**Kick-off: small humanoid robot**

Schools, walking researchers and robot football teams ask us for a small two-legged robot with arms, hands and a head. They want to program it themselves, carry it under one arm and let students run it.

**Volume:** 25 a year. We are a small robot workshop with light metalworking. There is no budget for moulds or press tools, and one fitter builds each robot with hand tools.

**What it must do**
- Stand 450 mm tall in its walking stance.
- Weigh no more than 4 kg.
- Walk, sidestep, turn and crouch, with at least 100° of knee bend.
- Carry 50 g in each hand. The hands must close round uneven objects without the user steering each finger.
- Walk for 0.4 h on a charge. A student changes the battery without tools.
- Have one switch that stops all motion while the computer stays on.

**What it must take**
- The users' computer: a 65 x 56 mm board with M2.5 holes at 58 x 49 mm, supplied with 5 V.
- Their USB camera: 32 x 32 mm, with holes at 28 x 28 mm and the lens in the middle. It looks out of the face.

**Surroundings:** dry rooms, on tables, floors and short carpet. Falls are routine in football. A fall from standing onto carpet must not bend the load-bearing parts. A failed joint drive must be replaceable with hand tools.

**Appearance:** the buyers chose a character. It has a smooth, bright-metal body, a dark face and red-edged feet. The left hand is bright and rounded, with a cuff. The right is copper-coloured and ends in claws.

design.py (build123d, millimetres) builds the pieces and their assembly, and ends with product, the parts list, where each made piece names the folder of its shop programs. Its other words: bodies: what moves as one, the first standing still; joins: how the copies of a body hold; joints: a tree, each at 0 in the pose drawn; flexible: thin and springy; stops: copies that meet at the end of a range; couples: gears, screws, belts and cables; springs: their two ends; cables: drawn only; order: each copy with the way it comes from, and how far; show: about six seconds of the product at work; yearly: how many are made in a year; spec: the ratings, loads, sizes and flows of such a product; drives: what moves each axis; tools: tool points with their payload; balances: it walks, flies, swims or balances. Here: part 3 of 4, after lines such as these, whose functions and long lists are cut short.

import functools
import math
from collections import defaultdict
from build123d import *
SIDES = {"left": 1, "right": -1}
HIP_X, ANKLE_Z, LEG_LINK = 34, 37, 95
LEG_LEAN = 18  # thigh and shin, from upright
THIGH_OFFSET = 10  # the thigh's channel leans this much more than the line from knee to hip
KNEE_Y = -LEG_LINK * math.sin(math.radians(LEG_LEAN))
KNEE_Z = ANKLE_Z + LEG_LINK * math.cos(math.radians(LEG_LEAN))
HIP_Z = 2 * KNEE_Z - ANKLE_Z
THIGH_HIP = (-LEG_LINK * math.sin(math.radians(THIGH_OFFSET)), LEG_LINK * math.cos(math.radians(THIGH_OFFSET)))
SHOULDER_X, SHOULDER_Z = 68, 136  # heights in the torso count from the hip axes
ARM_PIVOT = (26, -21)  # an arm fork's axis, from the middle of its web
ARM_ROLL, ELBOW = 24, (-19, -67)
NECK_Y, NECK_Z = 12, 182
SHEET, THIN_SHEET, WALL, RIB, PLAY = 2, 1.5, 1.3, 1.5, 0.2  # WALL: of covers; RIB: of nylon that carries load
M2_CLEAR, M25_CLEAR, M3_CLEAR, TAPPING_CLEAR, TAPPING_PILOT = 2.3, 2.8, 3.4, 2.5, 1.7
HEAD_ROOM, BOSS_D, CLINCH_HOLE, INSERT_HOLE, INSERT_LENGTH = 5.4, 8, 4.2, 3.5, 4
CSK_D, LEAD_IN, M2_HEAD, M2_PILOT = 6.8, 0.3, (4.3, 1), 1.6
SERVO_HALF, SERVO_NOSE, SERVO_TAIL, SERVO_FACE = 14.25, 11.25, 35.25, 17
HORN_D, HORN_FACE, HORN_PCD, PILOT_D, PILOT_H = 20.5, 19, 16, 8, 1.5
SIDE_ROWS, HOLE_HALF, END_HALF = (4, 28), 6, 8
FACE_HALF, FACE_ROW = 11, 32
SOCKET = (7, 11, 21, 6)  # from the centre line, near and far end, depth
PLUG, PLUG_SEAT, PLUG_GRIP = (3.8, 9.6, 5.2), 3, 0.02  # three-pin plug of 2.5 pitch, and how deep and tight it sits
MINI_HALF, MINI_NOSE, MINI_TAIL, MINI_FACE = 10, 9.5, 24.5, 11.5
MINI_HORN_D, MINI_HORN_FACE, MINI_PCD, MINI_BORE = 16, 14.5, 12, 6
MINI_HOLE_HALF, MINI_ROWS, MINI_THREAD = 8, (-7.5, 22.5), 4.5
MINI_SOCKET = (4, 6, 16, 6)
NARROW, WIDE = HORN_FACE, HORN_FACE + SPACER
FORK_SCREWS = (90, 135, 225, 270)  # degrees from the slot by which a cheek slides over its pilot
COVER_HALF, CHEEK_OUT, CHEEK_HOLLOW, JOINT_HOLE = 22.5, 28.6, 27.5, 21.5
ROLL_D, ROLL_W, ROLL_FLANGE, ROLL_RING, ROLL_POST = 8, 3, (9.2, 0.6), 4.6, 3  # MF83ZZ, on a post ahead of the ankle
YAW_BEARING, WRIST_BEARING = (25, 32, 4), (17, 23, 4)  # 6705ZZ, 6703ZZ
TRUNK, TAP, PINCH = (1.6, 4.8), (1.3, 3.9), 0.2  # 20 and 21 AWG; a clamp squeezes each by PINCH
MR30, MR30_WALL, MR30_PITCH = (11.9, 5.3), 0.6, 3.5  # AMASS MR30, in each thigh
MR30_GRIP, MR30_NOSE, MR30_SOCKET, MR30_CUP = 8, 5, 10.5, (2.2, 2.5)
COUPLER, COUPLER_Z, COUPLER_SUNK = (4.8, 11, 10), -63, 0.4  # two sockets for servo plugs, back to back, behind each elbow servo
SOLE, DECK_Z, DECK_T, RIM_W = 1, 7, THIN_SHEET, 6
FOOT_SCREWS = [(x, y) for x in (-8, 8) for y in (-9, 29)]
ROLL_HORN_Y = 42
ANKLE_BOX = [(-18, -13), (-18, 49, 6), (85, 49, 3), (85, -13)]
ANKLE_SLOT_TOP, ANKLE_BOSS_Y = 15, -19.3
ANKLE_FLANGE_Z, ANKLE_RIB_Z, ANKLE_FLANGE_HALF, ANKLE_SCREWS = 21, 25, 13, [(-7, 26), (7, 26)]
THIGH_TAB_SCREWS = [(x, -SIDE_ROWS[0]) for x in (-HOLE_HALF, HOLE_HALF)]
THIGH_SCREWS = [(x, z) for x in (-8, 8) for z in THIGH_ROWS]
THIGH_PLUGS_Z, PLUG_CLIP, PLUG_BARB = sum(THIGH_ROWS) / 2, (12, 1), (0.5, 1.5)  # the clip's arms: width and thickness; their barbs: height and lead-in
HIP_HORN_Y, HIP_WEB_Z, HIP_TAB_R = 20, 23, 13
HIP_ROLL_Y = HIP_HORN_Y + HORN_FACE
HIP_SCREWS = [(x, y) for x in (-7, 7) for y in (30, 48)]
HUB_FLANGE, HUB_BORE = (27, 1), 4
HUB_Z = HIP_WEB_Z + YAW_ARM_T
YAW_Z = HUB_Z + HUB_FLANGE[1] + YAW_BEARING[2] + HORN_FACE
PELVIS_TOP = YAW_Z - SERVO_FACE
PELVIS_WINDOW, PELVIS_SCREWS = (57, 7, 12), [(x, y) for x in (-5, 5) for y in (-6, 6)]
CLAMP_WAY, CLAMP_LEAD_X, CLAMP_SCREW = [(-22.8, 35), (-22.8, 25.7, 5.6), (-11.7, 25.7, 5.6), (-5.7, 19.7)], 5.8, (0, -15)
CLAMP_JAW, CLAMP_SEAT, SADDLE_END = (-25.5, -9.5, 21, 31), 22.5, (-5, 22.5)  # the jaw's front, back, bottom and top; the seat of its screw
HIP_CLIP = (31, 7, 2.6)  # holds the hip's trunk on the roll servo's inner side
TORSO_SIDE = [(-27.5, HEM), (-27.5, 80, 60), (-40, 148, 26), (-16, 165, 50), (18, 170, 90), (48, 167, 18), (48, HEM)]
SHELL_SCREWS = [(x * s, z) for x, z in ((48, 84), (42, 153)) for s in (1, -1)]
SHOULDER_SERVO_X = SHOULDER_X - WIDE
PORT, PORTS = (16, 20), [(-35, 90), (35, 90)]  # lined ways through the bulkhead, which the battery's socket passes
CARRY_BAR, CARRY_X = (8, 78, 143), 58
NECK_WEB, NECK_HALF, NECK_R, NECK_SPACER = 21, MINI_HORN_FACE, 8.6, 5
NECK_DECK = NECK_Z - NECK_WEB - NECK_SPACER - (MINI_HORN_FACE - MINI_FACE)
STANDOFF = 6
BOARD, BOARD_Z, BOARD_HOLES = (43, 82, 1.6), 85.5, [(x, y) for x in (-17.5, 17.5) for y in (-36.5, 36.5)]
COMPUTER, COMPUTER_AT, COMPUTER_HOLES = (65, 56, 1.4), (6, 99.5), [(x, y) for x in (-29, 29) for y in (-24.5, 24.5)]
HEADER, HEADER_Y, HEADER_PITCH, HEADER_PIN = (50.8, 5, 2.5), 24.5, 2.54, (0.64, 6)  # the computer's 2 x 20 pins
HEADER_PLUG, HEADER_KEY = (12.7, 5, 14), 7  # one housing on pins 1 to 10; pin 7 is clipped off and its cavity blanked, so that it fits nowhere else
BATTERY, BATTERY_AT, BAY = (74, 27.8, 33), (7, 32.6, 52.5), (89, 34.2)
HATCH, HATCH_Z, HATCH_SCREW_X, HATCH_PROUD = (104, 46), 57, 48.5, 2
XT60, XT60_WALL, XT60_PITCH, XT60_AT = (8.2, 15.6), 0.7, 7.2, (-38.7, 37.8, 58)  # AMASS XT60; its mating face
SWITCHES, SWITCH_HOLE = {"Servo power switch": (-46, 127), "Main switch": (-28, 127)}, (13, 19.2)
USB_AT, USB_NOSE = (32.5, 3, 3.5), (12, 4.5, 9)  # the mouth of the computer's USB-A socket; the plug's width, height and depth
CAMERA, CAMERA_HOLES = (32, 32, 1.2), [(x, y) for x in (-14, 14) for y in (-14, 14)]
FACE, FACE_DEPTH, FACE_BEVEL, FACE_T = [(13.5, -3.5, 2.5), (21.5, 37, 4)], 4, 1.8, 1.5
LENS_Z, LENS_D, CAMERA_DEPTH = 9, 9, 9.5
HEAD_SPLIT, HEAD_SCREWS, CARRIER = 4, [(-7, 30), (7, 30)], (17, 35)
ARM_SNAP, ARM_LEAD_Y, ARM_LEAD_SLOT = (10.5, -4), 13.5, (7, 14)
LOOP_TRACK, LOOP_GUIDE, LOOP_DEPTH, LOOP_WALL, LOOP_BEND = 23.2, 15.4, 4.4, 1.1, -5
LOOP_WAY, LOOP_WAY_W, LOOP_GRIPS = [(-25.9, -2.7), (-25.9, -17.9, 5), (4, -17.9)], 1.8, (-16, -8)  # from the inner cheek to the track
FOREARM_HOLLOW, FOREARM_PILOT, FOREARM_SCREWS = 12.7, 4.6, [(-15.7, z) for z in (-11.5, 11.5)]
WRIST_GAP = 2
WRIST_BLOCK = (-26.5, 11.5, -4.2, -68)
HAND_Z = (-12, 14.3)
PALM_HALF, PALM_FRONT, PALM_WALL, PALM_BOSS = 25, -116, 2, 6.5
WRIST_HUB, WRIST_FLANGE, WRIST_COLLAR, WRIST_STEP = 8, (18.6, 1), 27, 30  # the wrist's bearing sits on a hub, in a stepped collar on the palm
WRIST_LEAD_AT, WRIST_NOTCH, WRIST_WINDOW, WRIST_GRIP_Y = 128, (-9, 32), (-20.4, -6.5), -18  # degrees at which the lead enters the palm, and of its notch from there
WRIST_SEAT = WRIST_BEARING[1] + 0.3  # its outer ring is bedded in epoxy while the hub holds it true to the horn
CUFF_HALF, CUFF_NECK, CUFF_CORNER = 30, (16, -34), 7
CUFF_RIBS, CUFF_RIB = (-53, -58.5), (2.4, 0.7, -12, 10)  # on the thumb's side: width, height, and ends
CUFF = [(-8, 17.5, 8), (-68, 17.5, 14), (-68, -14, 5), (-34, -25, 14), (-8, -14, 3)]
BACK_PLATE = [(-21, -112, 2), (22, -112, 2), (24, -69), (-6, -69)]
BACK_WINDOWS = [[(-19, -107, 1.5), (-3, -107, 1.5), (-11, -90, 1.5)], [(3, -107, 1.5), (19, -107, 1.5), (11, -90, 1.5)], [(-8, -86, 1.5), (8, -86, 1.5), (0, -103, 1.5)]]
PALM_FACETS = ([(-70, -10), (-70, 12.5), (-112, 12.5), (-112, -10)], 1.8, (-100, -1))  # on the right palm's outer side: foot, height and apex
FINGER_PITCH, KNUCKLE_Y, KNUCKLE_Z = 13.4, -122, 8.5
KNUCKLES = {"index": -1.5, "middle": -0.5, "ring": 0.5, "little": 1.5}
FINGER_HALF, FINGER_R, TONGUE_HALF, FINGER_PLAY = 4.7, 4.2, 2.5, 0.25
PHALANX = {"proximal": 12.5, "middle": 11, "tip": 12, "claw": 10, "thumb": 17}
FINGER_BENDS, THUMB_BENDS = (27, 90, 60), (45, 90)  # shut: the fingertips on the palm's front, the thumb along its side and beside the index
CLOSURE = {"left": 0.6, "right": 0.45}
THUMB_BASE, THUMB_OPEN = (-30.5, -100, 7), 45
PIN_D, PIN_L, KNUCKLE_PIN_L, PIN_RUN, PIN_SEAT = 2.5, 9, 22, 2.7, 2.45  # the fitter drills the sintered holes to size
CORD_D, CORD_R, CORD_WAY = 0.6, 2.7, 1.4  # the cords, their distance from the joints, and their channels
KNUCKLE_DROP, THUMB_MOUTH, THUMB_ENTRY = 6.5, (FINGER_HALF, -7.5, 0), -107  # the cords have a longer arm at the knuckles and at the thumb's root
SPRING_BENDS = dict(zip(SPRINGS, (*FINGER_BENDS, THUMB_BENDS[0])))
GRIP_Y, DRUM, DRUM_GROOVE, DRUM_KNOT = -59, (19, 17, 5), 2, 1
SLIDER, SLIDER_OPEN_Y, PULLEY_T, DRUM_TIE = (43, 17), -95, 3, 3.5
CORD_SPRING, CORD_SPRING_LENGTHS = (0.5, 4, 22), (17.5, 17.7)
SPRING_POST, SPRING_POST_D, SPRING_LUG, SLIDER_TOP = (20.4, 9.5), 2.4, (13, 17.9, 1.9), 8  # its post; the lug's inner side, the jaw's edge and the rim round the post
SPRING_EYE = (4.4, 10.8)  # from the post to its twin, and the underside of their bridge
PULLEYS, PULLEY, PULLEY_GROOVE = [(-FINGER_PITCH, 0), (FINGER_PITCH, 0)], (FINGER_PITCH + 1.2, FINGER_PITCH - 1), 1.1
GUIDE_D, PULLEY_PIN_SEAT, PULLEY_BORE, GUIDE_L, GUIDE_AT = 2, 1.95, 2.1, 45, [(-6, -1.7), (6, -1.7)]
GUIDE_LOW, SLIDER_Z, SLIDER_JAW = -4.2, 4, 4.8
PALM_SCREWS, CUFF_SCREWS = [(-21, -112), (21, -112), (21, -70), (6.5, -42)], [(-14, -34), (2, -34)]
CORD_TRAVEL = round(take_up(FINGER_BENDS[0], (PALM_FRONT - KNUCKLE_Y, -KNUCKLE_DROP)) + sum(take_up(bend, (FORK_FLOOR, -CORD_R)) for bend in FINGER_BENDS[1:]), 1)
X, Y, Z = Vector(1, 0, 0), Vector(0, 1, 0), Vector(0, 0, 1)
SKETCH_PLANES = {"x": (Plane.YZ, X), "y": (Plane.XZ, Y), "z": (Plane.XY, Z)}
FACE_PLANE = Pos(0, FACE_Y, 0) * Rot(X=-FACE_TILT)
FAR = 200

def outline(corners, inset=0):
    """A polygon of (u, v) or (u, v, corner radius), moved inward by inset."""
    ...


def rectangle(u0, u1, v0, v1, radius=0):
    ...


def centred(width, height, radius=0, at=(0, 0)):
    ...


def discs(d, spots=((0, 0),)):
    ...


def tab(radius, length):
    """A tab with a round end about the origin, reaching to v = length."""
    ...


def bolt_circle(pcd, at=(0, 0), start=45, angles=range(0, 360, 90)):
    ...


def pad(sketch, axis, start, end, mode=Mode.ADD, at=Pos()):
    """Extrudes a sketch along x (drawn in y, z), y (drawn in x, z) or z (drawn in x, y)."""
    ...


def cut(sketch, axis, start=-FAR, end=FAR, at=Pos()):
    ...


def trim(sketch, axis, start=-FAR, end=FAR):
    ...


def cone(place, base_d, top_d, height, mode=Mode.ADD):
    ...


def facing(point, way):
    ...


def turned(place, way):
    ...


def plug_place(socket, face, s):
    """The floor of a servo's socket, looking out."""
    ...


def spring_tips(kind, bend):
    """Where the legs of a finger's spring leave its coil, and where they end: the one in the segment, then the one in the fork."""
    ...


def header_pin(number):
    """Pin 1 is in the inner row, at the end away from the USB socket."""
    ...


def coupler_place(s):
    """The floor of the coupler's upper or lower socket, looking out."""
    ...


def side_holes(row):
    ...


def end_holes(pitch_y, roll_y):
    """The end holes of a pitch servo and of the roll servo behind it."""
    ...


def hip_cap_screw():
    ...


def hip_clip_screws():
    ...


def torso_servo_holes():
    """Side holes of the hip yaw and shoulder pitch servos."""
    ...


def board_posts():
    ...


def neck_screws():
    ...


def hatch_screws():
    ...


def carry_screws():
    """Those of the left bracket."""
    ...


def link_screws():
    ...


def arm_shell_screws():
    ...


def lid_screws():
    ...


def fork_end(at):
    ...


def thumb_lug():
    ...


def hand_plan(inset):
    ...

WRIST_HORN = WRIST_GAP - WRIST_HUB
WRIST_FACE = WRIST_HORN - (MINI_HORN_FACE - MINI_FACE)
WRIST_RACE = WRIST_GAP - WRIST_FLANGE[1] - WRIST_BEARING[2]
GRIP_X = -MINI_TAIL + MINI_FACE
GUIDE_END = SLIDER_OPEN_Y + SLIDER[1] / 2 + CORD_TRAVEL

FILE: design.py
def make_palm(s=1):
    """Wrist block and palm in one, open below. The left has a raised back, the right an open one and a faceted side."""
    low, high = HAND_Z
    floor, roof, (inner, outer, back, front) = low + RIB, high - RIB, WRIST_BLOCK
    knuckles = [(k * FINGER_PITCH, KNUCKLE_Y) for k in KNUCKLES.values()]
    entry_z, (boss_x, boss_y) = THUMB_BASE[2] + THUMB_MOUTH[2], PALM_SCREWS[-1]
    collar_end, step_end = WRIST_GAP - 0.5, WRIST_GAP - LOOP_DEPTH - PLAY
    notch = outline([(0, 0), *bolt_circle(2 * WRIST_STEP, start=WRIST_LEAD_AT, angles=WRIST_NOTCH)])
    with BuildPart() as palm:
        pad(hand_plan(0), "z", floor, high)
        fillet(palm.faces().sort_by(Axis.Z)[-1].edges(), 1.2)
        cut(hand_plan(PALM_WALL - PLAY), "z", floor, roof)
        if s > 0:
            loft([Pos(0, 0, z) * outline(BACK_PLATE, inset) for z, inset in ((high, 0), (high + 2.2, 1.9))])
            cut(outline([(-9, -103, 1.5), (13, -103, 1.5), (9, -88, 2), (0, -88, 2)]), "z", high + 0.3, FAR)
        else:
            for window in BACK_WINDOWS:
                cut(outline(window), "z", 0, FAR)
            loft([Pos(PALM_HALF, 0, 0) * Plane.YZ.location * outline(PALM_FACETS[0]), Vertex(PALM_HALF + PALM_FACETS[1], *PALM_FACETS[2])])
        # The collar holds the wrist's bearing, and is the drum for its lead. The servo slides in and out below it, with the bearing and hub in
        # place: its horn passes a slot, the hub then holds its nose, and two screws that lie clear of the collar hold its tail.
        pad(rectangle(inner + 1, outer - 1, WRIST_FACE, back - 1), "z", floor, roof)
        cut(rectangle(inner + 1.2, outer - 1.2, floor - 2, roof, 1), "y", WRIST_FACE + SHEET, 0)
        pad(discs(WRIST_COLLAR), "y", WRIST_FACE, collar_end)
        pad(wrist_step(), "y", WRIST_FACE, step_end)
        cut((notch - discs(WRIST_COLLAR)) & rectangle(inner + 2, 0, 0, roof), "y", WRIST_FACE + SHEET, 0)
        cut(discs(WRIST_SEAT), "y", WRIST_RACE, collar_end)
        cone(facing((0, collar_end, 0), -Y), WRIST_SEAT + 2 * LEAD_IN, WRIST_SEAT, LEAD_IN, Mode.SUBTRACT)
        cut(discs(WRIST_BEARING[1] - 2), "y", WRIST_FACE + SHEET, 0)
        cut(tab(MINI_HORN_D / 2 + 0.5, -FAR), "y", WRIST_FACE, WRIST_HORN + 0.3)
        cut(discs(M2_CLEAR, wrist_screws()), "y", WRIST_FACE, 0)
        cut(rectangle(*WRIST_WINDOW, roof - PLUG[0] - 0.4, roof), "y", WRIST_FACE, WRIST_FACE + SHEET)
        pad(centred(4, 2 * (roof - MINI_HALF - TAP[0] + PINCH), 1.5, (WRIST_GRIP_Y, roof)) & rectangle(-FAR, 0, 0, roof), "x", *WRIST_WINDOW)  # pinches the lead on the servo
        # grip servo's seat
        pad(rectangle(inner + 1, -MINI_TAIL, GRIP_Y - MINI_NOSE, GRIP_Y + MINI_TAIL), "z", floor, MINI_HALF)
        cut(discs(M2_CLEAR, grip_screws()), "x", -FAR, -MINI_TAIL)
        # the slider's guides and stops
        pad(rectangle(-9.5, 9.5, GUIDE_END, GUIDE_END + 4), "z", GUIDE_LOW, roof)
        pad(rectangle(1 - PALM_HALF, PALM_HALF - 1, GUIDE_END + 1, GUIDE_END + 3), "z", GUIDE_LOW, roof)
        for way in (1, -1):  # for the lugs of the slider
            cut(rectangle(way * (SPRING_LUG[0] - 0.5), way * (SPRING_POST[0] + SPRING_LUG[2] + 0.5), SLIDER_Z + PULLEY_T / 2 - PLAY, roof), "y", GUIDE_END, GUIDE_END + 4)
        pad(rectangle(-3, 3, PALM_FRONT + 1, SLIDER_OPEN_Y - SLIDER[1] / 2), "z", SLIDER_Z + 2, roof)
        pad(rectangle(-9.5, 9.5, PALM_FRONT + 1, PALM_FRONT + 5), "z", GUIDE_LOW, KNUCKLE_Z - KNUCKLE_DROP - CORD_WAY + 0.1)
        cut(rectangle(1.5, 6.5, 4, 10), "y", GUIDE_END, GUIDE_END + 4)
        cut(discs(GUIDE_D + 0.1, GUIDE_AT), "y", PALM_FRONT, GUIDE_END + 4)
        for x, y in knuckles:
            knuckle = Pos(x, y, KNUCKLE_Z)
            pad(rectangle(-FINGER_R, PALM_FRONT + 1 - y + FINGER_R, -FINGER_R, FINGER_R, FINGER_R).cut(rectangle(PALM_FRONT + 1 - y, FAR, -FAR, FAR)), "x", -FINGER_HALF, FINGER_HALF, at=knuckle)
            fork_end(knuckle)
            cut(discs(CORD_WAY, [(0, -KNUCKLE_DROP)]), "y", 0, PALM_FRONT + PALM_WALL - y, knuckle)
        add(thumb_lug())
        cut(rectangle(-PALM_HALF, PALM_WALL - PALM_HALF, THUMB_ENTRY - 1, THUMB_ENTRY + 2.5).cut(discs(2 * PALM_WALL - 0.5, [(-PALM_HALF, THUMB_ENTRY + 2.5)])),
            "z", entry_z - CORD_WAY / 2, entry_z + CORD_WAY / 2)  # the thumb's cord turns in round this
        pad(discs(PALM_BOSS, PALM_SCREWS), "z", floor, -2.5)
        pad(rectangle(boss_x, outer - 1, boss_y - PALM_BOSS / 2, boss_y + PALM_BOSS / 2), "z", floor, -2.5)
        pad(rectangle(boss_x, outer - 1, boss_y - RIB / 2, boss_y + RIB / 2), "z", -2.5, roof)
        cut(discs(TAPPING_PILOT, PALM_SCREWS), "z", floor, -3.5)
        if s < 0:
            mirror(about=Plane.YZ, mode=Mode.REPLACE)
    return palm.part


def wrist_step(grow=0):
    """Keeps the lead on the collar."""
    return discs(WRIST_STEP + 2 * grow) & rectangle(-FAR, FAR, -FAR, HAND_Z[1] + grow)


def wrist_screws():
    return [(-MINI_ROWS[1], z) for z in (-MINI_HOLE_HALF, MINI_HOLE_HALF)]


def grip_screws():
    return [(GRIP_Y + MINI_ROWS[0], -MINI_HOLE_HALF), (GRIP_Y + MINI_ROWS[1], MINI_HOLE_HALF)]


def make_palm_cover(s=1):
    low = HAND_Z[0]
    with BuildPart() as cover:
        pad(hand_plan(0), "z", low, low + RIB)
        cut(wrist_step(PLAY), "y", WRIST_FACE - PLAY, 0)
        cut(rectangle(0, FAR, WRIST_FACE - PLAY, 0), "z")
        pad(rectangle(-MINI_HORN_D / 2, MINI_HORN_D / 2, WRIST_FACE - 1, WRIST_HORN), "z", low, low + RIB)  # closes the horn's slot
        cut(discs(TAPPING_CLEAR, PALM_SCREWS), "z")
        if s > 0:
            pad(discs(6, CUFF_SCREWS), "z", low - 7, low)
            cut(discs(TAPPING_PILOT, CUFF_SCREWS), "z", low - 7, low)
        else:
            mirror(about=Plane.YZ, mode=Mode.REPLACE)
    return cover.part


def cuff_skin(inset):
    half, (x, y), side, front = CUFF_HALF - inset, CUFF_NECK, CUFF_HALF + PLAY, CUFF[1][0] - PLAY
    with BuildPart() as skin:
        pad(outline(CUFF, inset), "x", -half, half)
        fillet([e for e in skin.edges() if abs(e.center().X) > half - 0.1], 2.5 - inset)
        trim(outline([(-side, 0), (x, 0), (x, CUFF[0][0]), (side, y), (side, front, CUFF_CORNER), (-side, front, CUFF_CORNER)], inset), "z")
    return skin.part


def make_cuff():
    """Slips over the left wrist block from behind; the palm's cover slides out of it to the front."""
    inner, outer, back, front = WRIST_BLOCK
    (low, high), (width, height, bottom, top) = HAND_Z, CUFF_RIB
    with BuildPart() as cuff:
        add(cuff_skin(0))
        add(cuff_skin(WALL), mode=Mode.SUBTRACT)
        for y in CUFF_RIBS:
            pad(centred(width, top - bottom, width / 2, (y, (top + bottom) / 2)), "x", -CUFF_HALF, -CUFF_HALF - height)
        pad(discs(BOSS_D, CUFF_SCREWS), "z", low - 10.5, low - 7)
        cut(rectangle(inner - 2, outer + PLAY, low - PLAY, high + PLAY), "y")
        cut(wrist_step(PLAY), "y")
        cut(rectangle(-PALM_HALF, PALM_HALF + PLAY, low - PLAY, high + PLAY), "y", -FAR, front + 2 + PLAY)
        cut(rectangle(CUFF_SCREWS[0][0] - 3.3, PALM_SCREWS[-1][0] + 2.5, low - 7, low), "y", -FAR, CUFF_SCREWS[0][1])
        cut(discs(TAPPING_CLEAR, CUFF_SCREWS), "z", -FAR, low)
        cut(discs(5, CUFF_SCREWS + PALM_SCREWS[-1:]), "z", -FAR, low - 7 - SHEET)
    return cuff.part


def make_slider():
    """Its two pulleys share the drum's pull between pairs of fingers. The thumb's spring is hooked round a post, which a bridge closes to an eye."""
    (x, y), (root, edge, rim), jaw = SPRING_POST, SPRING_LUG, SLIDER_Z + PULLEY_T / 2 + 0.3
    span, bridge = SPRING_EYE
    lug = [(root, 0), (edge, 0), (edge, y - SPRING_POST_D / 2 - 0.1), (x + rim, y - SPRING_POST_D / 2 - 0.1), (x + rim, y + rim, rim), (root, y + rim, 1)]
    with BuildPart() as slider:
        pad(centred(*SLIDER, 4), "z", GUIDE_LOW, SLIDER_TOP)
        for s in (1, -1):
            cut(rectangle(s * 5.5, s * FAR, 2 * SLIDER_Z - jaw, jaw), "y")
            cut(rectangle(s * 10, s * FAR, -FAR, SLIDER_Z - SLIDER_JAW), "y")
            cut(rectangle(s * edge, s * FAR, jaw, FAR), "y")
            pad(outline([(s * u, *rest) for u, *rest in lug]), "z", jaw, SLIDER_TOP)
            pad(discs(SPRING_POST_D, [(s * x, y), (s * (x - span), y)]), "z", SLIDER_TOP, bridge)
            pad(centred(span + SPRING_POST_D, SPRING_POST_D, SPRING_POST_D / 2, (s * (x - span / 2), y)), "z", bridge, bridge + RIB)
        cut(discs(GUIDE_D + PLAY, GUIDE_AT[:1]), "y")
        cut(centred(GUIDE_D + 4 * PLAY, GUIDE_D + PLAY, (GUIDE_D + PLAY) / 2, GUIDE_AT[1]), "y")
        cut(discs(PULLEY_PIN_SEAT, PULLEYS), "z")
        cut(discs(CORD_WAY, [(u, SLIDER_Z + 1.5) for u in (-DRUM_TIE, DRUM_TIE)]), "y")  # for the drum's cord
    return slider.part


# ======== Where each copy sits, on which link, and in which order it goes in

places, bodies = defaultdict(list), defaultdict(list, torso=[])
joins, joints, drives, couples, stops, springs, tools = [], [], [], [], [], [], []
TORSO = Pos(0, 0, HIP_Z)
HEAD = TORSO * Pos(0, NECK_Y, NECK_Z)


def xyz(vector):
    return [round(v, 3) for v in Vector(vector)]


def spot(place, point):
    return xyz((place * Pos(point)).position)


def put(name, place, body):
    places[name].append(place)
    bodies[body].append(f"{name}-{len(places[name])}")
    return bodies[body][-1]


def step(copies, at=Pos(), *moves):
    """Copies that go in together; the moves lead from their place outward."""
    copies, moves = [copies] if isinstance(copies, str) else copies, [turned(at, move) for move in moves]
    if len(moves) == 1:
        return {"put": copies, "from": xyz(moves[0].normalized()), "travel": round(moves[0].length, 1)}
    return {"put": copies, "path": [xyz(move) for move in moves]} if moves else {"put": copies}


def group(name, steps, at, *moves):
    return [{"group": name, "steps": steps}, step("@" + name, at, *moves)]


def seats(at, axis, level, s, spots):
    """Places on a face at that level along the axis, looking toward s."""
    plane, way = SKETCH_PLANES[axis]
    return [at * facing(way * level + plane.from_local_coords((u, v, 0)), way * s) for u, v in spots]


def screws(name, body, at, axis, level, s, spots, travel=14):
    return step([put(name, place, body) for place in seats(at, axis, level, s, spots)], at, SKETCH_PLANES[axis][1] * s * travel)


def pressed(name, into, body, *where, travel=14, join="press"):
    fitted = screws(name, body, *where, travel)
    joins.extend([copy, into, join] for copy in fitted["put"])
    return fitted


def lying(at, point, horn, tail):
    """A servo's place, from the ways in which its horn and its tail point."""
    return at * Location(Plane(point, x_dir=horn.cross(tail), z_dir=horn))


def hinge(name, on, moves, at, axis, span):
    joints.append({"name": name, "type": "hinge", "on": on, "moves": moves, "at": xyz(at.position), "axis": xyz(axis), "range": [round(v, 2) for v in span]})


# At 11.1 V: rated and peak torque, and speed. Peak is the stall torque; rated is an estimate of what it holds for good, at 0.8 A (0.27 A for the small one).
RATINGS = {"Leg servo": (1.4, 3.8, 215), "Servo": (1.0, 2.7, 350), "Small servo": (0.3, 0.9, 350)}


def plugged(place, body, into):
    plug = put("Bus plug", place, body)
    joins.append([plug, into, "press"])  # a friction lock holds it, and it pulls out by hand
    return plug


def servo(name, kind, case_at, horn_at, case_on, horn_on, axis, span, sockets, case_leads=True, idler="Servo idler"):
    """A driven joint; its range is a limit stored in the servo. Gives the servo's two copies, and the steps for its plugs and its idler."""
    socket, face = (MINI_SOCKET, MINI_FACE) if kind == "Small servo" else (SOCKET, SERVO_FACE)
    unit = [put(kind + " case", case_at, case_on), put(kind + " horn", horn_at, horn_on)]
    hinge(name, *((case_on, horn_on) if case_leads else (horn_on, case_on)), case_at, axis, span)
    drives.append({"joint": name, "by": unit, **dict(zip(("rated", "peak", "speed"), RATINGS[kind]))})
    plugs = [plugged(case_at * plug_place(socket, face, s), case_on, unit[0]) for s in sockets]
    return {"group": name + " servo", "unit": unit, "plugs": [step(plugs, case_at, -Z * 12)],
            "idler": [step(put(idler, horn_at * Rot(Y=180), horn_on), case_at, -Z * 10)] if idler else []}


def fit(unit, at=Pos(), *moves, later=()):
    """The servo with its plugs and idler on, but for those that come later."""
    steps = [step(unit["unit"]), *[each for part in ("plugs", "idler") if part not in later for each in unit[part]]]
    return group(unit["group"], steps, at, *moves) if moves else steps


def needs(name, first):
    """The joints that must move before this one has its whole range."""
    next(joint for joint in joints if joint["name"] == name)["after"] = first


def bearing(name, at, inner_on, outer_on):
    return [put(name + " bearing inner ring", at, inner_on), put(name + " bearing outer ring", at, outer_on)]


def cheek_screws(body, at, axis, centre, way, reach, middle=0):
    """Screws a fork's two cheeks to a servo's horn and idler."""
    screw = "Screw M2x4, thread lock" if reach == NARROW else "Screw M2x8, thread lock"
    return [screws(screw, body, at, axis, middle + s * (reach + SHEET), s, bolt_circle(HORN_PCD, centre, way, FORK_SCREWS)) for s in (1, -1)]


def horn_spacers(at, body, faces=(0, 180)):
    """On the horn, and on the idler."""
    return [step(put("Horn spacer", at * Rot(Y=face) * Pos(0, 0, HORN_FACE), body), at * Rot(Y=face), Z * 12) for face in faces]


def lined(name, at, body, plate):
    liner = put(name, at, body)
    joins.append([liner, plate, "glue"])
    return step(liner, at, Z * 10)


def snapped(name, at, body, fork, move):
    cover = put(name, at, body)
    joins.append([cover, fork, "snap"])
    return step(cover, at, move)


def leg_places(s):
    """Hip, thigh, shin and ankle."""
    ankle = Pos(s * HIP_X, 0, ANKLE_Z)
    return Pos(s * HIP_X, 0, HIP_Z), Pos(s * HIP_X, KNEE_Y, KNEE_Z) * Rot(X=-LEG_LEAN - THIGH_OFFSET), ankle * Rot(X=LEG_LEAN), ankle


def arm_places(s):
    """Shoulder fork, upper arm, forearm fork and hand."""
    upper = TORSO * Pos(s * (SHOULDER_X + ARM_PIVOT[0]), 0, SHOULDER_Z + ARM_PIVOT[1]) * Rot(Y=-s * ARM_ROLL)
    web = upper * Pos(0, ELBOW[0] - ARM_PIVOT[0], ELBOW[1] + ARM_PIVOT[1])
    return TORSO * Pos(s * SHOULDER_X, 0, SHOULDER_Z) * Rot(Z=90 - 90 * s), upper, web * Location(Plane((0, 0, 0), x_dir=Y, z_dir=-Z)), web * Pos(0, -WRIST_GAP, 0)

def build_leg(side, s):
    """From the foot up. The shank lead's two ankle plugs are first passed through the idlers and spacers of knee and ankle, and the hip trunk's two
    through the hip's idler; these hang on their lead until they are seated. No larger plug passes a hole."""
    hip, thigh, shin, ankle = leg_places(s)
    yoke_b, hip_b, thigh_b, shin_b, ankle_b, foot_b = (f"{side} {link}" for link in ("hip yoke", "hip block", "thigh", "shin", "ankle block", "foot"))
    out, floor, case = X * s, ankle * Pos(0, 0, -ANKLE_Z), "Screw M2.5x5, thread lock"

    roll_at = lying(hip, (0, HIP_ROLL_Y, 0), -Y, -Z)
    hip_horn = lying(thigh, (0, *THIGH_HIP), out, -Z)
    knee_horn, ankle_horn = lying(shin, (0, 0, LEG_LINK), out, -Z), lying(shin, (0, 0, 0), out, Z)
    foot_at = lying(ankle, (0, ROLL_HORN_Y + HORN_FACE, 0), -Y, Z)
    roll = servo(f"{side} hip roll", "Leg servo", roll_at, roll_at, hip_b, yoke_b, -Y * s, (-20, 30), [-s], False)
    pitch = servo(f"{side} hip pitch", "Leg servo", lying(hip, (0, 0, 0), out, -Z), hip_horn, hip_b, thigh_b, -X, (-43, 57), [s], idler="Open idler")
    knee = servo(f"{side} knee", "Leg servo", lying(thigh, (0, 0, 0), out, -Y), knee_horn, thigh_b, shin_b, X, (-2 * LEG_LEAN, 120 - 2 * LEG_LEAN), [s], idler="Open idler")
    ankle_pitch = servo(f"{side} ankle pitch", "Leg servo", lying(ankle, (0, 0, 0), out, Z), ankle_horn, ankle_b, shin_b, -X, (-25, 65), [-s], False, "Open idler")
    ankle_roll = servo(f"{side} ankle roll", "Leg servo", foot_at, foot_at, ankle_b, foot_b, Y * s, (-25, 25), [s], idler=None)
    needs(f"{side} knee", {f"{side} hip pitch": 42, f"{side} ankle pitch": 42})
    needs(f"{side} ankle roll", {f"{side} hip roll": 15})
    for name, clear in (("hip yaw", 30), ("hip roll", 20)):  # the other leg swings out of the way
        needs(f"{side} {name}", {f"{other} hip roll": clear for other in SIDES if other != side})

    fork, rim = put("Foot fork", ankle, foot_b), put(f"{side.title()} foot rim", floor, foot_b)
    sole = put("Sole", floor * Pos(0, 0, SOLE / 2) * Rot(Y=90 - 90 * s), foot_b)
    joins.append([sole, rim, "glue"])
    ankle_frame = put("Ankle frame", ankle, ankle_b)
    race = ankle * facing((0, -SERVO_HALF - SHEET - ROLL_POST, 0), -Y)
    rings = bearing("Idler", race, ankle_b, foot_b)
    joins.append([rings[1], fork, "glue"])
    frame = [step(ankle_frame), pressed("Idler standoff", ankle_frame, ankle_b, ankle, "y", -SERVO_HALF, -1, [(0, 0)]),
             pressed("Clinch nut", ankle_frame, ankle_b, ankle, "y", ANKLE_BOX[-1][0] - WALL - SHEET, -1, ANKLE_SCREWS), step(ankle_pitch["unit"], ankle, -Z * 60),
             screws(case, ankle_b, ankle, "z", SERVO_TAIL + SHEET, 1, end_holes(0, 0)[:4]), screws(case, ankle_b, ankle, "y", -SERVO_HALF - SHEET, -1, side_holes(0))]
    foot = [step(fork), pressed("Clinch nut", fork, foot_b, floor, "z", DECK_Z + SHEET, 1, FOOT_SCREWS),
            step(ankle_roll["unit"], ankle, Y * 60), screws("Screw M2x4, thread lock", foot_b, foot_at, "z", NARROW + SHEET, 1, bolt_circle(HORN_PCD)),
            *group(f"{side} ankle frame", frame, ankle, Z * 60),
            screws(case, ankle_b, ankle, "z", SERVO_TAIL + SHEET, 1, end_holes(0, ROLL_HORN_Y + HORN_FACE)[4:]),
            step(rings, race, Z * 10), screws("Screw M3x6, thread lock", ankle_b, race, "z", ROLL_W, 1, [(0, 0)], 18),
            snapped("Ankle cap", ankle, foot_b, fork, Z * 50), *ankle_roll["plugs"], *ankle_pitch["plugs"], *ankle_pitch["idler"], *horn_spacers(ankle_horn, shin_b),
            step(put("Ankle box", ankle, ankle_b), ankle, Z * 60),
            screws("Screw M3x6, thread lock", ankle_b, ankle, "y", ANKLE_BOX[-1][0], 1, ANKLE_SCREWS),
            screws("Screw M2.5x8, thread lock", ankle_b, ankle, "y", ANKLE_BOSS_Y, -1, side_holes(1))]

    hip_fork, shin_fork = put("Hip fork", hip, yoke_b), put("Shin fork", shin, shin_b)
    clip_at = hip * Location(Plane((-s * SERVO_HALF, HIP_ROLL_Y + HOLE_HALF, -sum(SIDE_ROWS) / 2), x_dir=Z, z_dir=-out))
    block = [step(hip_fork), pressed("Clinch nut", hip_fork, yoke_b, hip, "z", HIP_WEB_Z - SHEET, -1, HIP_SCREWS, travel=40),
             *fit(roll, hip, -Z * 50, later=["plugs"]), *cheek_screws(yoke_b, hip, "y", (0, 0), -90, NARROW, HIP_ROLL_Y),
             step(put("Hip frame", hip * Pos(0, 0, -SERVO_TAIL), hip_b), hip, -Z * 20), step(pitch["unit"], hip, -Y * 40),
             screws(case, hip_b, hip, "z", -SERVO_TAIL - SHEET, -1, end_holes(0, HIP_ROLL_Y)), *roll["plugs"], *pitch["plugs"], *pitch["idler"],
             step(put("Hip clip", clip_at, hip_b), clip_at, Z * 10), screws(case, hip_b, clip_at, "z", HIP_CLIP[2], 1, hip_clip_screws())]

    plugs_at = thigh * Location(Plane((s * (MR30_GRIP - MR30_SOCKET) / 2, MR30[0] / 2 - SERVO_TAIL, THIGH_PLUGS_Z), x_dir=Y, z_dir=out))
    cover, socket, plug = put("Thigh cover", thigh, thigh_b), put("Shank socket", plugs_at, thigh_b), put("Thigh plug", plugs_at, thigh_b)
    joins.extend([[socket, cover, "snap"], [plug, cover, "snap"], [plug, socket, "press"]])  # the plug holds by its sprung contacts, and pulls out by hand
    steps = [*foot, step(shin_fork, shin, Z * 90), *cheek_screws(shin_b, shin, "x", (0, 0), -90, WIDE),
             *group(f"{side} knee", fit(knee, later=["plugs"]) + horn_spacers(knee_horn, shin_b), shin, Z * 40),
             *cheek_screws(shin_b, shin, "x", (0, LEG_LINK), 90, WIDE), *knee["plugs"],
             step(put("Thigh channel", thigh, thigh_b), thigh, -Y * 60), screws(case, thigh_b, thigh, "y", -SERVO_TAIL - SHEET, -1, end_holes(0, 0)[:4]),
             screws(case, thigh_b, thigh, "z", SERVO_HALF + SHEET, 1, THIGH_TAB_SCREWS),
             *group(f"{side} hip block", block, thigh, Y * 80), *cheek_screws(thigh_b, thigh, "x", THIGH_HIP, 0, NARROW),
             step(put(f"{side.title()} hip guide", thigh, thigh_b), thigh, -out * 12),
             screws("Screw M2x6, thread lock", thigh_b, thigh, "x", -s * (NARROW + 2 * SHEET), -s, hip_cap_screw()),
             snapped("Shin cover", shin, shin_b, shin_fork, -Y * 60), step(cover, thigh, -Y * 70),
             screws("Tapping screw 2.2x6.5", thigh_b, thigh, "y", -SERVO_TAIL, 1, THIGH_SCREWS, 50),
             *group(f"{side} thigh plugs", [step(socket), step(plug, plugs_at, -Z * 10)], thigh, Y * 50),
             step(put("Foot plate", floor * Pos(0, 0, DECK_Z - DECK_T / 2) * Rot(Y=90 - 90 * s), foot_b), ankle, -Z * 20), step(rim, ankle, -Z * 20),
             screws("Countersunk screw M3x10, thread lock", foot_b, floor, "z", SOLE + 0.5, -1, FOOT_SCREWS), step(sole, ankle, -Z * 10)]
    return [*group(f"{side} leg", steps, hip, -Z * 40), screws("Countersunk screw M3x8, thread lock", yoke_b, hip, "z", HUB_Z, 1, HIP_SCREWS)]


def finger_places(side, name):
    """Each segment's place in the hand, from the knuckle out."""
    s, closure = SIDES[side], CLOSURE[side]
    if name == "thumb":
        base = Pos(s * THUMB_BASE[0], *THUMB_BASE[1:]) * Rot(Z=s * (THUMB_BENDS[0] * closure - THUMB_OPEN))
        return [base, base * Pos(0, -PHALANX["thumb"], 0) * Rot(X=THUMB_BENDS[1] * closure)]
    chain = [Pos(s * KNUCKLES[name] * FINGER_PITCH, KNUCKLE_Y, KNUCKLE_Z) * Rot(X=FINGER_BENDS[0] * closure)]
    for length, bend in zip((PHALANX["proximal"], PHALANX["middle"]), FINGER_BENDS[1:]):
        chain.append(chain[-1] * Pos(0, -length, 0) * Rot(X=bend * closure))
    return chain


def slider_place(side):
    return Pos(0, SLIDER_OPEN_Y + CORD_TRAVEL * CLOSURE[side], 0)


def cord_spring_place(side):
    """On the slider."""
    return Pos(-SIDES[side] * SPRING_POST[0], SPRING_POST[1] + SPRING_POST_D / 2 + 0.02, SLIDER_TOP + CORD_SPRING[0] / 2)


def spring_name(side, kind):
    return f"{side.title()} {kind} spring"


def build_finger(side, name, palm):
    """Put together from the tip inward: each segment takes its spring, then the fork that carries it, then the pin."""
    s, hand, title, thumb = SIDES[side], arm_places(SIDES[side])[3], side.title(), name == "thumb"
    chain, tip = [hand * place for place in finger_places(side, name)], "Fingertip" if s > 0 else "Claw tip"
    pieces = [f"{title} thumb base", tip] if thumb else [f"{title} proximal phalanx", f"{title} middle phalanx", tip]
    kinds = ("thumb", "middle") if thumb else ("knuckle", "middle", "tip")
    parent_b, parent, parent_at, steps = f"{side} hand", palm, hand, []
    for k, (piece, at, kind) in enumerate(zip(pieces, chain, kinds)):
        body, bend, pivot = f"{side} {name} {k + 1}", SPRING_BENDS[kind], at * Rot(Y=-90 * s * (kind == "thumb"))
        copy, spring = put(piece, at, body), put(spring_name(side, kind), pivot, body)
        hinge(body, parent_b, body, at, turned(pivot, X), [bend * (c - CLOSURE[side]) for c in (0, 1)])
        stops.append({"joint": body, "at": joints[-1]["range"][0], "between": [copy, parent]})
        couples.append({"follows": body, "drive": f"{side} slider", "ratio": bend / CORD_TRAVEL, "cable": True})
        own, other = [spot(pivot, leg[1].position) for leg in spring_tips(kind, bend * CLOSURE[side])]
        springs.append({"copy": spring, "from": [body, own], "to": [parent_b, other]})
        pin = [step(parent, parent_at, Y * 15), pressed("Finger pin", parent, parent_b, at, "x", -PIN_L / 2, 1, [(0, 0)])] if k else []
        steps = [step(spring, at, Y * 12), *pin, *steps]
        parent_b, parent, parent_at = body, copy, at
    return group(f"{side} {name}", [step(parent), *steps], hand * Rot(Z=-s * THUMB_OPEN * thumb), -Y * 20)


def build_hand(side, s):
    hand, hand_b, drum_b, slider_b = arm_places(s)[3], f"{side} hand", f"{side} drum", f"{side} slider"
    out, across, title = X * s, turned(hand, X), side.title()
    stroke = (-CLOSURE[side], 1 - CLOSURE[side])
    drum_turn = math.degrees(2 * CORD_TRAVEL / (DRUM[1] + CORD_D))
    wrist_at, grip_at = lying(hand, (0, WRIST_FACE - MINI_FACE, 0), Y, -out), lying(hand, (s * GRIP_X, GRIP_Y, 0), out, Y)
    wrist = servo(f"{side} wrist", "Small servo", wrist_at, wrist_at * Rot(Z=45), hand_b, f"{side} forearm", -Y * s, (-90, 90), [1, -1], False, idler=None)
    grip = servo(f"{side} grip", "Small servo", grip_at, grip_at, hand_b, drum_b, -across, [drum_turn * c for c in stroke], [s], idler=None)

    def flip(spots):
        return [(s * u, v) for u, v in spots]

    palm, drum = put(f"{title} palm", hand, hand_b), put("Cord drum", grip_at * Pos(0, 0, MINI_HORN_FACE), drum_b)
    slider_at = hand * slider_place(side)
    slider = put("Slider", slider_at, slider_b)
    joints.append({"name": f"{side} slider", "type": "slide", "on": hand_b, "moves": slider_b, "at": spot(slider_at, (0, 0, GUIDE_AT[0][1])), "axis": xyz(Y),
                   "range": [round(CORD_TRAVEL * c, 3) for c in stroke]})
    stops.extend({"joint": f"{side} slider", "at": end, "between": [slider, palm]} for end in joints[-1]["range"])
    couples.append({"follows": f"{side} slider", "drive": f"{side} grip", "ratio": CORD_TRAVEL / drum_turn, "cable": True})
    cord_spring = put("Thumb cord spring", slider_at * cord_spring_place(side), slider_b)
    joins.append([cord_spring, slider, "linked"])
    balance = [step(slider), *[step(put("Balance pulley", slider_at * Pos(x, y, SLIDER_Z - PULLEY_T / 2), slider_b), hand, X * 1.5 * x) for x, y in PULLEYS],
               pressed("Pulley pin", slider, slider_b, slider_at, "z", SLIDER_Z - SLIDER_JAW + 0.5, 1, PULLEYS), {"put": [cord_spring], "in_place": "opened"}]
    winch = [*fit(grip), step(drum, grip_at, Z * 10), screws("Screw M2x8, thread lock", drum_b, grip_at, "z", MINI_HORN_FACE + DRUM[2], 1, bolt_circle(MINI_PCD))]
    steps = [step(palm), *fit(wrist, hand, -Z * 30), screws("Tapping screw 2x5", hand_b, hand, "y", WRIST_FACE + SHEET, 1, flip(wrist_screws())),
             *group(f"{side} winch", winch, hand, -Z * 30), screws("Tapping screw 2x5", hand_b, hand, "x", s * WRIST_BLOCK[0], -s, grip_screws()),
             *group(f"{side} balance", balance, hand, -Z * 30), pressed("Guide pin", palm, hand_b, hand, "y", PALM_FRONT + GUIDE_L + 0.5, -1, GUIDE_AT, travel=50, join="glue")]
    for name in KNUCKLES:
        steps += build_finger(side, name, palm)
    steps += [pressed("Knuckle pin", palm, hand_b, hand, "x", way * 2.5, way, [(KNUCKLE_Y, KNUCKLE_Z)], travel=30) for way in (1, -1)]
    steps += [*build_finger(side, "thumb", palm), pressed("Finger pin", palm, hand_b, hand, "z", THUMB_BASE[2] - PIN_L / 2, 1, flip([THUMB_BASE[:2]])),
              step(put(f"{title} palm cover", hand, hand_b), hand, -Z * 15), screws("Tapping screw 2.2x6.5", hand_b, hand, "z", HAND_Z[0], -1, flip(PALM_SCREWS))]
    if s > 0:
        steps += [step(put("Cuff", hand, hand_b), hand, Y * 70), screws("Tapping screw 2.2x6.5", hand_b, hand, "z", HAND_Z[0] - 7 - SHEET, -1, CUFF_SCREWS)]
    rings = bearing("Wrist", hand * facing((0, WRIST_RACE, 0), Y), f"{side} forearm", hand_b)
    hub = put("Wrist hub", hand * facing((0, WRIST_HORN, 0), Y) * Rot(Z=45), f"{side} forearm")
    joins.extend([[rings[1], palm, "glue"], [rings[0], hub, "glue"]])
    tools.append({"on": palm, "at": spot(hand, (0, PALM_FRONT, -3)), "payload_kg": 0.05})
    return [*steps, step(rings, hand, Y * 10), step(hub, hand, Y * 15)]


def build_arm(side, s):
    """The wrist's lead has a plug at each end. It is passed through the elbow's spacer and idler as these go on, and meets the trunk at the lid."""
    shoulder, upper, forearm, hand = arm_places(s)
    shoulder_b, upper_b, forearm_b = (f"{side} {link}" for link in ("shoulder", "upper arm", "forearm"))
    out, case, short = X * s, "Screw M2.5x5, thread lock", "Screw M2.5x4, thread lock"
    roll_horn = lying(TORSO, upper.position - TORSO.position, -Y, -Z)
    elbow_at = lying(upper, (0, *ELBOW), out, Y)
    roll = servo(f"{side} shoulder roll", "Servo", lying(upper, (0, 0, 0), -Y, -Z), roll_horn, upper_b, shoulder_b, -Y * s, (-ARM_ROLL, 90 - ARM_ROLL), [s], False)
    elbow = servo(f"{side} elbow", "Servo", elbow_at, elbow_at, upper_b, forearm_b, -turned(upper, X), (-90, 30), [s], idler="Open idler")
    needs(f"{side} shoulder roll", {f"{side} shoulder pitch": 70})
    shoulder_fork, forearm_fork = put("Shoulder fork", shoulder, shoulder_b), put("Elbow fork", forearm, forearm_b)

    lower = [*build_hand(side, s), step(put(f"{side.title()} forearm front", hand, forearm_b), hand, Y * 15), step(forearm_fork, hand, Y * 20),
             screws("Screw M2x12, thread lock", forearm_b, forearm, "x", SHEET, 1, bolt_circle(MINI_PCD, start=0)),
             screws("Tapping screw 2x6", forearm_b, forearm, "x", SHEET, 1, [(s * x, z) for x, z in FOREARM_SCREWS])]
    coupler_at = upper * Pos(0, COVER_HALF - WALL + COUPLER_SUNK - COUPLER[0] / 2, COUPLER_Z) * Rot(Z=90)
    lid, coupler = put("Upper arm lid", upper, upper_b), put("Wrist coupler", coupler_at, upper_b)
    joins.append([coupler, lid, "glue"])
    coupled = [step(lid), step(coupler, upper, -Y * 10), *[step(plugged(coupler_at * coupler_place(way), upper_b, coupler), upper, Z * 8 * way) for way in (1, -1)]]
    flanks = [(y, -row) for y in (-HOLE_HALF, HOLE_HALF) for row in SIDE_ROWS]
    steps = [step(elbow["unit"]), step(put("Upper arm link", upper, upper_b), upper, Z * 20),
             screws(short, upper_b, upper, "z", ELBOW[1] + SERVO_HALF + THIN_SHEET, 1, link_screws(), 60), *fit(roll, upper, Z * 50, later=["plugs"]),
             *[screws(short, upper_b, upper, "x", way * (SERVO_HALF + THIN_SHEET), way, flanks) for way in (1, -1)], *elbow["plugs"], *roll["plugs"],
             step(put("Upper arm shell", upper, upper_b), upper, -Y * 70), screws(case, upper_b, upper, "z", ELBOW[1] - SERVO_HALF - SHEET, -1, arm_shell_screws()),
             *elbow["idler"], *horn_spacers(elbow_at, forearm_b),
             *group(f"{side} forearm", lower, upper, -Y * 60), *cheek_screws(forearm_b, forearm, "y", ARM_PIVOT, 0, WIDE),
             snapped("Forearm cover", forearm, forearm_b, forearm_fork, -Z * 70),
             *group(f"{side} lid", coupled, upper, Y * 15), screws(case, upper_b, upper, "y", SERVO_FACE + SHEET, 1, lid_screws()), *horn_spacers(roll_horn, shoulder_b)]
    pitch_horn = lying(TORSO, (s * SHOULDER_SERVO_X, 0, SHOULDER_Z), out, -Z)
    return [*horn_spacers(pitch_horn, shoulder_b, [0]), step(shoulder_fork, shoulder, X * 20),
            screws("Screw M2x8, thread lock", shoulder_b, shoulder, "x", SHEET, 1, bolt_circle(HORN_PCD)),
            lined("Arm bush", shoulder * Location(Plane((SHEET, -s * ARM_LEAD_Y, 0), x_dir=Y, z_dir=X)), shoulder_b, shoulder_fork),
            *group(f"{side} arm", steps, TORSO, out * 80), *cheek_screws(shoulder_b, shoulder, "y", ARM_PIVOT, 0, WIDE),
            snapped("Shoulder cap", shoulder, shoulder_b, shoulder_fork, Z * 70)]


def build_frame():
    """Gives its steps, and those that wait for the limbs: the plugs that hang on their trunks, and the trunks' clamp."""
    pelvis, case, short = put("Pelvis plate", TORSO * Pos(0, 0, PELVIS_TOP), "torso"), "Screw M2.5x5, thread lock", "Screw M2.5x4, thread lock"
    steps, shoulders, wiring = [step(pelvis)], [], []
    for side, s in SIDES.items():
        hip, yoke_b = leg_places(s)[0], f"{side} hip yoke"
        yaw_at, pitch_at = lying(hip, (0, 0, YAW_Z), -Z, X * s), lying(TORSO, (s * SHOULDER_SERVO_X, 0, SHOULDER_Z), X * s, -Z)
        rings = bearing("Yaw", hip * Pos(0, 0, HUB_Z + HUB_FLANGE[1]), yoke_b, "torso")
        hub = put("Yaw hub", yaw_at * Pos(0, 0, HORN_FACE), yoke_b)
        joins.extend([[rings[1], pelvis, "glue"], [rings[0], hub, "glue"]])
        yaw = servo(f"{side} hip yaw", "Leg servo", yaw_at, yaw_at, "torso", yoke_b, Z * s, (-40, 45), [s], idler=None)
        pitch = servo(f"{side} shoulder pitch", "Servo", pitch_at, pitch_at, "torso", f"{side} shoulder", -X, (-45, 135), [-s], idler=None)
        steps += [step(rings, hip, -Z * 10), step(yaw["unit"], hip, Z * 20),
                  screws(case, "torso", hip, "z", PELVIS_TOP - SHEET, -1, [(s * FACE_ROW, y) for y in (-FACE_HALF, FACE_HALF)]),
                  step(hub, hip, -Z * 15), step(put("Yaw arm", hip * Pos(0, 0, HUB_Z), yoke_b), hip, -Z * 15),
                  screws("Screw M2x10, thread lock", yoke_b, hip, "z", HIP_WEB_Z + M2_HEAD[1], -1, bolt_circle(HORN_PCD))]
        shoulders.append(step(pitch["unit"], TORSO, -Y * 40))
        wiring += [*yaw["plugs"], step(pitch["plugs"][0]["put"], TORSO, -X * s * 16, -Y * 40)]
    wiring += [step(put("Lead saddle", TORSO, "torso"), TORSO, -Y * 30), step(put("Lead clamp", TORSO, "torso"), TORSO, -Z * 12),
               screws("Screw M2.5x10, thread lock", "torso", TORSO, "z", CLAMP_SEAT, -1, [CLAMP_SCREW])]
    bulkhead, plate = put("Bulkhead", TORSO, "torso"), SERVO_HALF + THIN_SHEET
    board_posts_at, computer_posts_at = board_posts()
    rear = [step(bulkhead)]
    for level, way, spots in ((plate, -1, board_posts_at), (SERVO_HALF, 1, computer_posts_at)):
        posts = [put("Standoff", place, "torso") for place in seats(TORSO, "y", level, way, spots)]
        joins.extend([post, bulkhead, "press"] for post in posts)
        rear.append(step(posts, TORSO, -Y * way * 10))
    rear += [lined("Bulkhead bush", TORSO * Pos(x, plate, z) * Rot(X=-90), "torso", bulkhead) for x, z in PORTS]
    pan_at = lying(TORSO, (0, NECK_Y, NECK_DECK - MINI_FACE), Z, X)
    pan = servo("neck pan", "Small servo", pan_at, pan_at, "torso", "neck", Z, (-90, 90), [1, -1], idler=None)
    front = [step(put("Front frame", TORSO, "torso")), *fit(pan, TORSO, -Z * 5, Y * 40), screws("Tapping screw 2x5", "torso", TORSO, "z", NECK_DECK + THIN_SHEET, 1, neck_screws())]
    holes, foot = sum(torso_servo_holes(), []), PELVIS_TOP + THIN_SHEET
    carry = [(way * x, z) for x, z in carry_screws() for way in (1, -1)]
    computer_y, board_y = SERVO_HALF + STANDOFF, plate - STANDOFF
    computer_at = TORSO * Pos(COMPUTER_AT[0], computer_y, COMPUTER_AT[1]) * Rot(X=-90)
    computer, usb = put("Computer", computer_at, "torso"), put("Camera plug", computer_at * Pos(USB_AT) * Pos(0, 0, COMPUTER[2]), "torso")
    feed = put("Computer plug", computer_at * Pos(0, 0, COMPUTER[2] + HEADER[2]), "torso")
    joins.extend([plug, computer, "press"] for plug in (usb, feed))  # they hold by their contacts' springs, and pull out by hand
    return [*steps, *group("bulkhead", rear, TORSO, Y * 40), screws(case, "torso", TORSO, "z", foot, 1, [p for p in PELVIS_SCREWS if p[1] > 0]),
            *shoulders, *[step(put(f"{name.title()} carrying bracket", TORSO, "torso"), TORSO, Y * 20) for name in SIDES],
            screws(short, "torso", TORSO, "y", plate, 1, [p for p in holes if p not in carry]),
            screws("Screw M2.5x6, thread lock", "torso", TORSO, "y", plate + SHEET, 1, carry),
            *group("front frame", front, TORSO, -Y * 60), screws(short, "torso", TORSO, "y", -plate, -1, holes),
            screws(case, "torso", TORSO, "z", foot, 1, [p for p in PELVIS_SCREWS if p[1] < 0]),
            step(put("Controller board", TORSO * Pos(0, board_y, BOARD_Z) * Rot(X=90), "torso"), TORSO, -Y * 50),
            screws(case, "torso", TORSO, "y", board_y - BOARD[2], -1, board_posts_at, 40),
            step(computer, TORSO, Y * 20), screws(case, "torso", TORSO, "y", computer_y + COMPUTER[2], 1, computer_posts_at),
            step(usb, TORSO, X * 12), step(feed, TORSO, Y * 10)], wiring


def build_head():
    tilt_at = lying(HEAD, (0, 0, 0), X, Z)
    fork, front = put("Neck fork", HEAD, "neck"), put("Head front", HEAD, "head")
    panel = put("Face panel", HEAD * FACE_PLANE * Pos(0, FACE_DEPTH, 0) * Rot(X=90), "head")
    joins.append([panel, front, "glue"])
    face_at = HEAD * FACE_PLANE * Pos(0, CAMERA_DEPTH, LENS_Z)
    face = [step(front), pressed("Insert", front, "head", HEAD, "y", -MINI_HALF - 1.5, 1, HEAD_SCREWS),
            step(panel, face_at, -Y * 10), step(put("Camera", face_at * Rot(X=90), "head"), face_at, Y * 14),
            screws("Tapping screw 2x5", "head", face_at, "y", CAMERA[2], 1, CAMERA_HOLES)]
    saddle = [(y, MINI_ROWS[1]) for y in (-MINI_HOLE_HALF, MINI_HOLE_HALF)]
    return [step(put("Small horn spacer", HEAD * Pos(0, 0, -NECK_WEB - NECK_SPACER), "neck"), HEAD, Z * 15), step(fork, HEAD, Z * 15),
            screws("Screw M2x10, thread lock", "neck", HEAD, "z", SHEET - NECK_WEB, 1, bolt_circle(MINI_PCD), 30),
            *fit(servo("neck tilt", "Small servo", tilt_at, tilt_at, "head", "neck", X, (-30, 30), [-1], False, "Small servo idler"), HEAD, Z * 30),
            *[screws("Screw M2x4, thread lock", "neck", HEAD, "x", way * (NECK_HALF + SHEET), way, bolt_circle(MINI_PCD)) for way in (1, -1)],
            step(put("Head carrier", HEAD, "head"), HEAD, Z * 20),
            *[screws("Tapping screw 2x5", "head", HEAD, "x", way * (MINI_FACE + SHEET), way, saddle) for way in (1, -1)],
            *group("face", face, HEAD, -Y * 40), step(put("Head back", HEAD, "head"), HEAD, Y * 30),
            screws("Screw M2.5x30", "head", HEAD, "y", MINI_HALF + 5, 1, HEAD_SCREWS, 50)]


def build_shells():
    """The back goes on first, so that the switches' lead is plugged into the controller from the open front. The pack is plugged in outside its bay."""
    chest, back, rear = put("Chest shell", TORSO, "torso"), put("Back shell", TORSO, "torso"), TORSO_SIDE[-1][0]
    switches = [put(name, TORSO * Pos(x, rear, z) * Rot(X=-90) * Rot(Z=90), "torso") for name, (x, z) in SWITCHES.items()]
    socket, plug = put("Battery socket", TORSO * Pos(XT60_AT), "torso"), put("Battery plug", TORSO * Pos(XT60_AT), "torso")
    hatch, foam = put("Battery hatch", TORSO, "torso"), put("Battery pad", TORSO * Pos(BATTERY_AT[0], rear - SHEET + HATCH_PROUD, BATTERY_AT[2]) * Rot(X=90), "torso")
    joins.extend([*[[switch, back, "snap"] for switch in switches], [foam, hatch, "glue"]])
    joins.append([plug, socket, "press"])  # it holds by its sprung contacts, and pulls out by hand
    return [*group("back", [step(back), pressed("Insert", back, "torso", TORSO, "y", rear - SHEET, 1, hatch_screws()), step(switches, TORSO, Y * 25)], TORSO, Y * 50),
            *group("chest", [step(chest), pressed("Insert", chest, "torso", TORSO, "y", SERVO_HALF, 1, SHELL_SCREWS)], TORSO, -Y * 70),
            screws("Screw M2.5x8, thread lock", "torso", TORSO, "y", SERVO_HALF + THIN_SHEET + SHEET + 0.5, 1, SHELL_SCREWS, 45),
            step(put("Carrying bar", TORSO * Pos(0, *CARRY_BAR[1:]), "torso"), TORSO, Y * 20),
            *[screws("Screw M3x6, thread lock", "torso", TORSO, "x", way * CARRY_X, way, [CARRY_BAR[1:]]) for way in (1, -1)],
            step(put("Battery", TORSO * Pos(BATTERY_AT), "torso"), TORSO, Y * 35), *group("battery plugs", [step(socket), step(plug, TORSO, -Z * 12)], TORSO, Y * 35),
            *group("hatch", [step(hatch), step(foam, TORSO, -Y * 10)], TORSO, Y * 10), screws("Hatch screw", "torso", TORSO, "y", rear + HATCH_PROUD, 1, hatch_screws())]


order, wiring = build_frame()
for side, s in SIDES.items():
    order += build_leg(side, s) + build_arm(side, s)
order += wiring + build_head() + build_shells()


# ======== Leads and cords

BUS, THIN, USB, SIGNAL = (TRUNK[0], "black plastic"), (TAP[0], "black plastic"), (2.4, "grey plastic"), (1.2, "yellow plastic")
PLUS, MINUS, FEED = (2.6, "red plastic"), (2.6, "black plastic"), (1.3, "red plastic")
CORD = (CORD_D, "white plastic")
CAMERA_COIL = (13.5, NECK_DECK + 5.5, range(0, -241, -30))  # the camera's lead lies loose round the neck's spacer, and coils and uncoils as the head pans


def arc_way(centre, r, angles, sense):
    """Points (u, v) on an arc, each with the heading there; sense is 1 anticlockwise."""
    return [(centre[0] + r * math.cos(a), centre[1] + r * math.sin(a), -sense * math.sin(a), sense * math.cos(a)) for a in map(math.radians, angles)]


def clamp_way(s):
    """Of the upper (1) or lower (-1) trunk, through the clamp under the pelvis."""
    (front, top), (_, level, r), (corner, *_), _ = CLAMP_WAY
    lift, exit_y = s * (TRUNK[0] - PINCH) / 2, corner - r * math.tan(math.radians(22.5))
    bends = arc_way((front + r, level + r), r - lift, (180, 270), 1) + arc_way((exit_y, level - r), r + lift, (90, 45), -1)
    return [(CLAMP_LEAD_X, y, z, 0, dy, dz) for y, z, dy, dz in [(front + lift, top, 0, -1), *bends]]


def wrist_loop():
    """Through the pinches in the forearm's front, along the track, round the rolling bend, and back under the collar."""
    inner, outer, y = (WRIST_COLLAR + TAP[0]) / 2, LOOP_TRACK - TAP[0] / 2, WRIST_GAP - LOOP_DEPTH / 2
    (x, z, r), bend = LOOP_WAY[1], bolt_circle(inner + outer, start=LOOP_BEND, angles=[0])[0]
    fixed = [*arc_way((x + r, z + r), r, (180, 270), 1), (LOOP_GRIPS[1], z, 1, 0), (10, z, 1, 0), *arc_way((0, 0), outer, (-42, LOOP_BEND), 1),
             *arc_way(bend, (outer - inner) / 2, [LOOP_BEND + 90], 1), *arc_way((0, 0), inner, (LOOP_BEND, -45, -85, -120), -1)]
    fixed, wound = [[(u, y, v, du, 0, dv) for u, v, du, dv in way] for way in (fixed, arc_way((0, 0), inner, (WRIST_LEAD_AT + 50, WRIST_LEAD_AT + 22), -1))]
    return [*fixed, "hand", *wound]


def computer_wire(kind, socket_x, pin):
    """One of four that run side by side, from the controller's socket to a pin of the computer's header."""
    (u, v), lift, top = header_pin(pin), 0.7 * (7 - pin), SERVO_HALF + STANDOFF + COMPUTER[2] + HEADER[2] + HEADER_PLUG[2]
    x, z = COMPUTER_AT[0] + u, COMPUTER_AT[1] - v
    run = [(12, -12, 104), (23, -10, 100.5), (32, -0.5, 94), (38, 10, 89), (39, 18, 86.5), (39, 26, 85.5), (35, 37, 85), (22, top + 4, 85.5)]
    return (kind, "torso", (socket_x, 1, 103), (socket_x + 1.5, -6, 103 + lift / 2), *[(a, b, c + lift) for a, b, c in run],
            (x + 5, top + 4, 85.5 + lift, -1, 0, 0), (x, top + 4, z + 4, 0, 0, -1), (x, top, z, 0, -1, 0))


# Each lead: its kind, then links and the points of its way on each, some with a heading, given for the left side. Its loops are the joints' slack.
# A trunk (BUS) is a flat three-core ribbon, whose cores are parted where it turns on edge; each servo's plug hangs on a tap (THIN) spliced into it.
# Between the pelvis clamp and the hip's axis each trunk of a leg has a free loop, 10 longer than yaw and roll need together.
# Leads cross hip pitch, knee, ankle and elbow on their axes, so that they only twist there, in a braided sleeve.
LIMB_LEADS = {
    "hip trunk, to hip roll": (BUS, "torso", (16.2, 0, 98.7), (18, -6, 97.5), (23, -9, 91), (24, -9, 82), (19, -11, 70), (11, -17, 56), (6.2, -21.5, 43), *clamp_way(1),
                               (5.9, -5, 19.8), (6.4, 2.5, 16), (6.4, 10.5, 11.5),
                               "hip block", (-28.6, 15.2, 3), (-29.3, 12, -5.5), (-28.8, 3.8, -6.6), (-25.5, -0.6, -3.2), (-21.8, -1.2, -0.5), (-17, -0.5, 0), (-13.6, 1.2, -1.5), (-12.4, 3.5, -4.1),
                               (-12.9, 6.5, -8), (-14.4, 8.8, -11.2), (-15.2, 13, -14.8), (-15.1, 21, -16), (-15, 33, -16), (-15, 45, -16), (-15, 49.8, -16, 0, 1, 0), (-8.5, 54.4, -16, 3, -1, 0)),
    "tap, hip yaw": (THIN, "torso", (24, -9, 82), (31, -9.5, 75.5), (45, -11, 73), (50, -11, 65)),
    "tap, hip pitch": (THIN, "hip block", (-15.1, 21, -16), (-14.6, 15, -18), (-13.9, 10, -18.5)),
    "shank trunk, to the thigh's plug": (BUS, "torso", (16.2, 0, 85.7), (15.5, -7, 85), (11, -17, 78), (6.5, -22.5, 65), (5.8, -23.5, 48), *clamp_way(-1),
                                         (5.7, -6, 18.6), (5.2, 1.5, 14.6), (4.4, 9.5, 10.4),
                                         "hip block", (-30.3, 13.8, 3), (-30.3, 10.9, -4.5), (-31.3, 3.2, -4.7),
                                         "thigh", (-28.8, -15.6, 92.4), (-25, -16.4, 93.5, 1, 0, 0), (-20, -11.4, 93.5, 0, 1, 0), (-20, -6, 93.5, 0, 1, 0), (-20, 1.2, 87.4), (-20, 2.2, 78.5),
                                         (-20, 3.5, 66), (-20, 3.7, 56), (-20, 3.7, 46), (-18.6, 2, 38), (-16.6, -6, 33.5), (-16.7, -16, 32.5), (-16.8, -24.3, 32.5, 0, -1, 0), (-11.8, -29.3, 32.5, 1, 0, 0)),
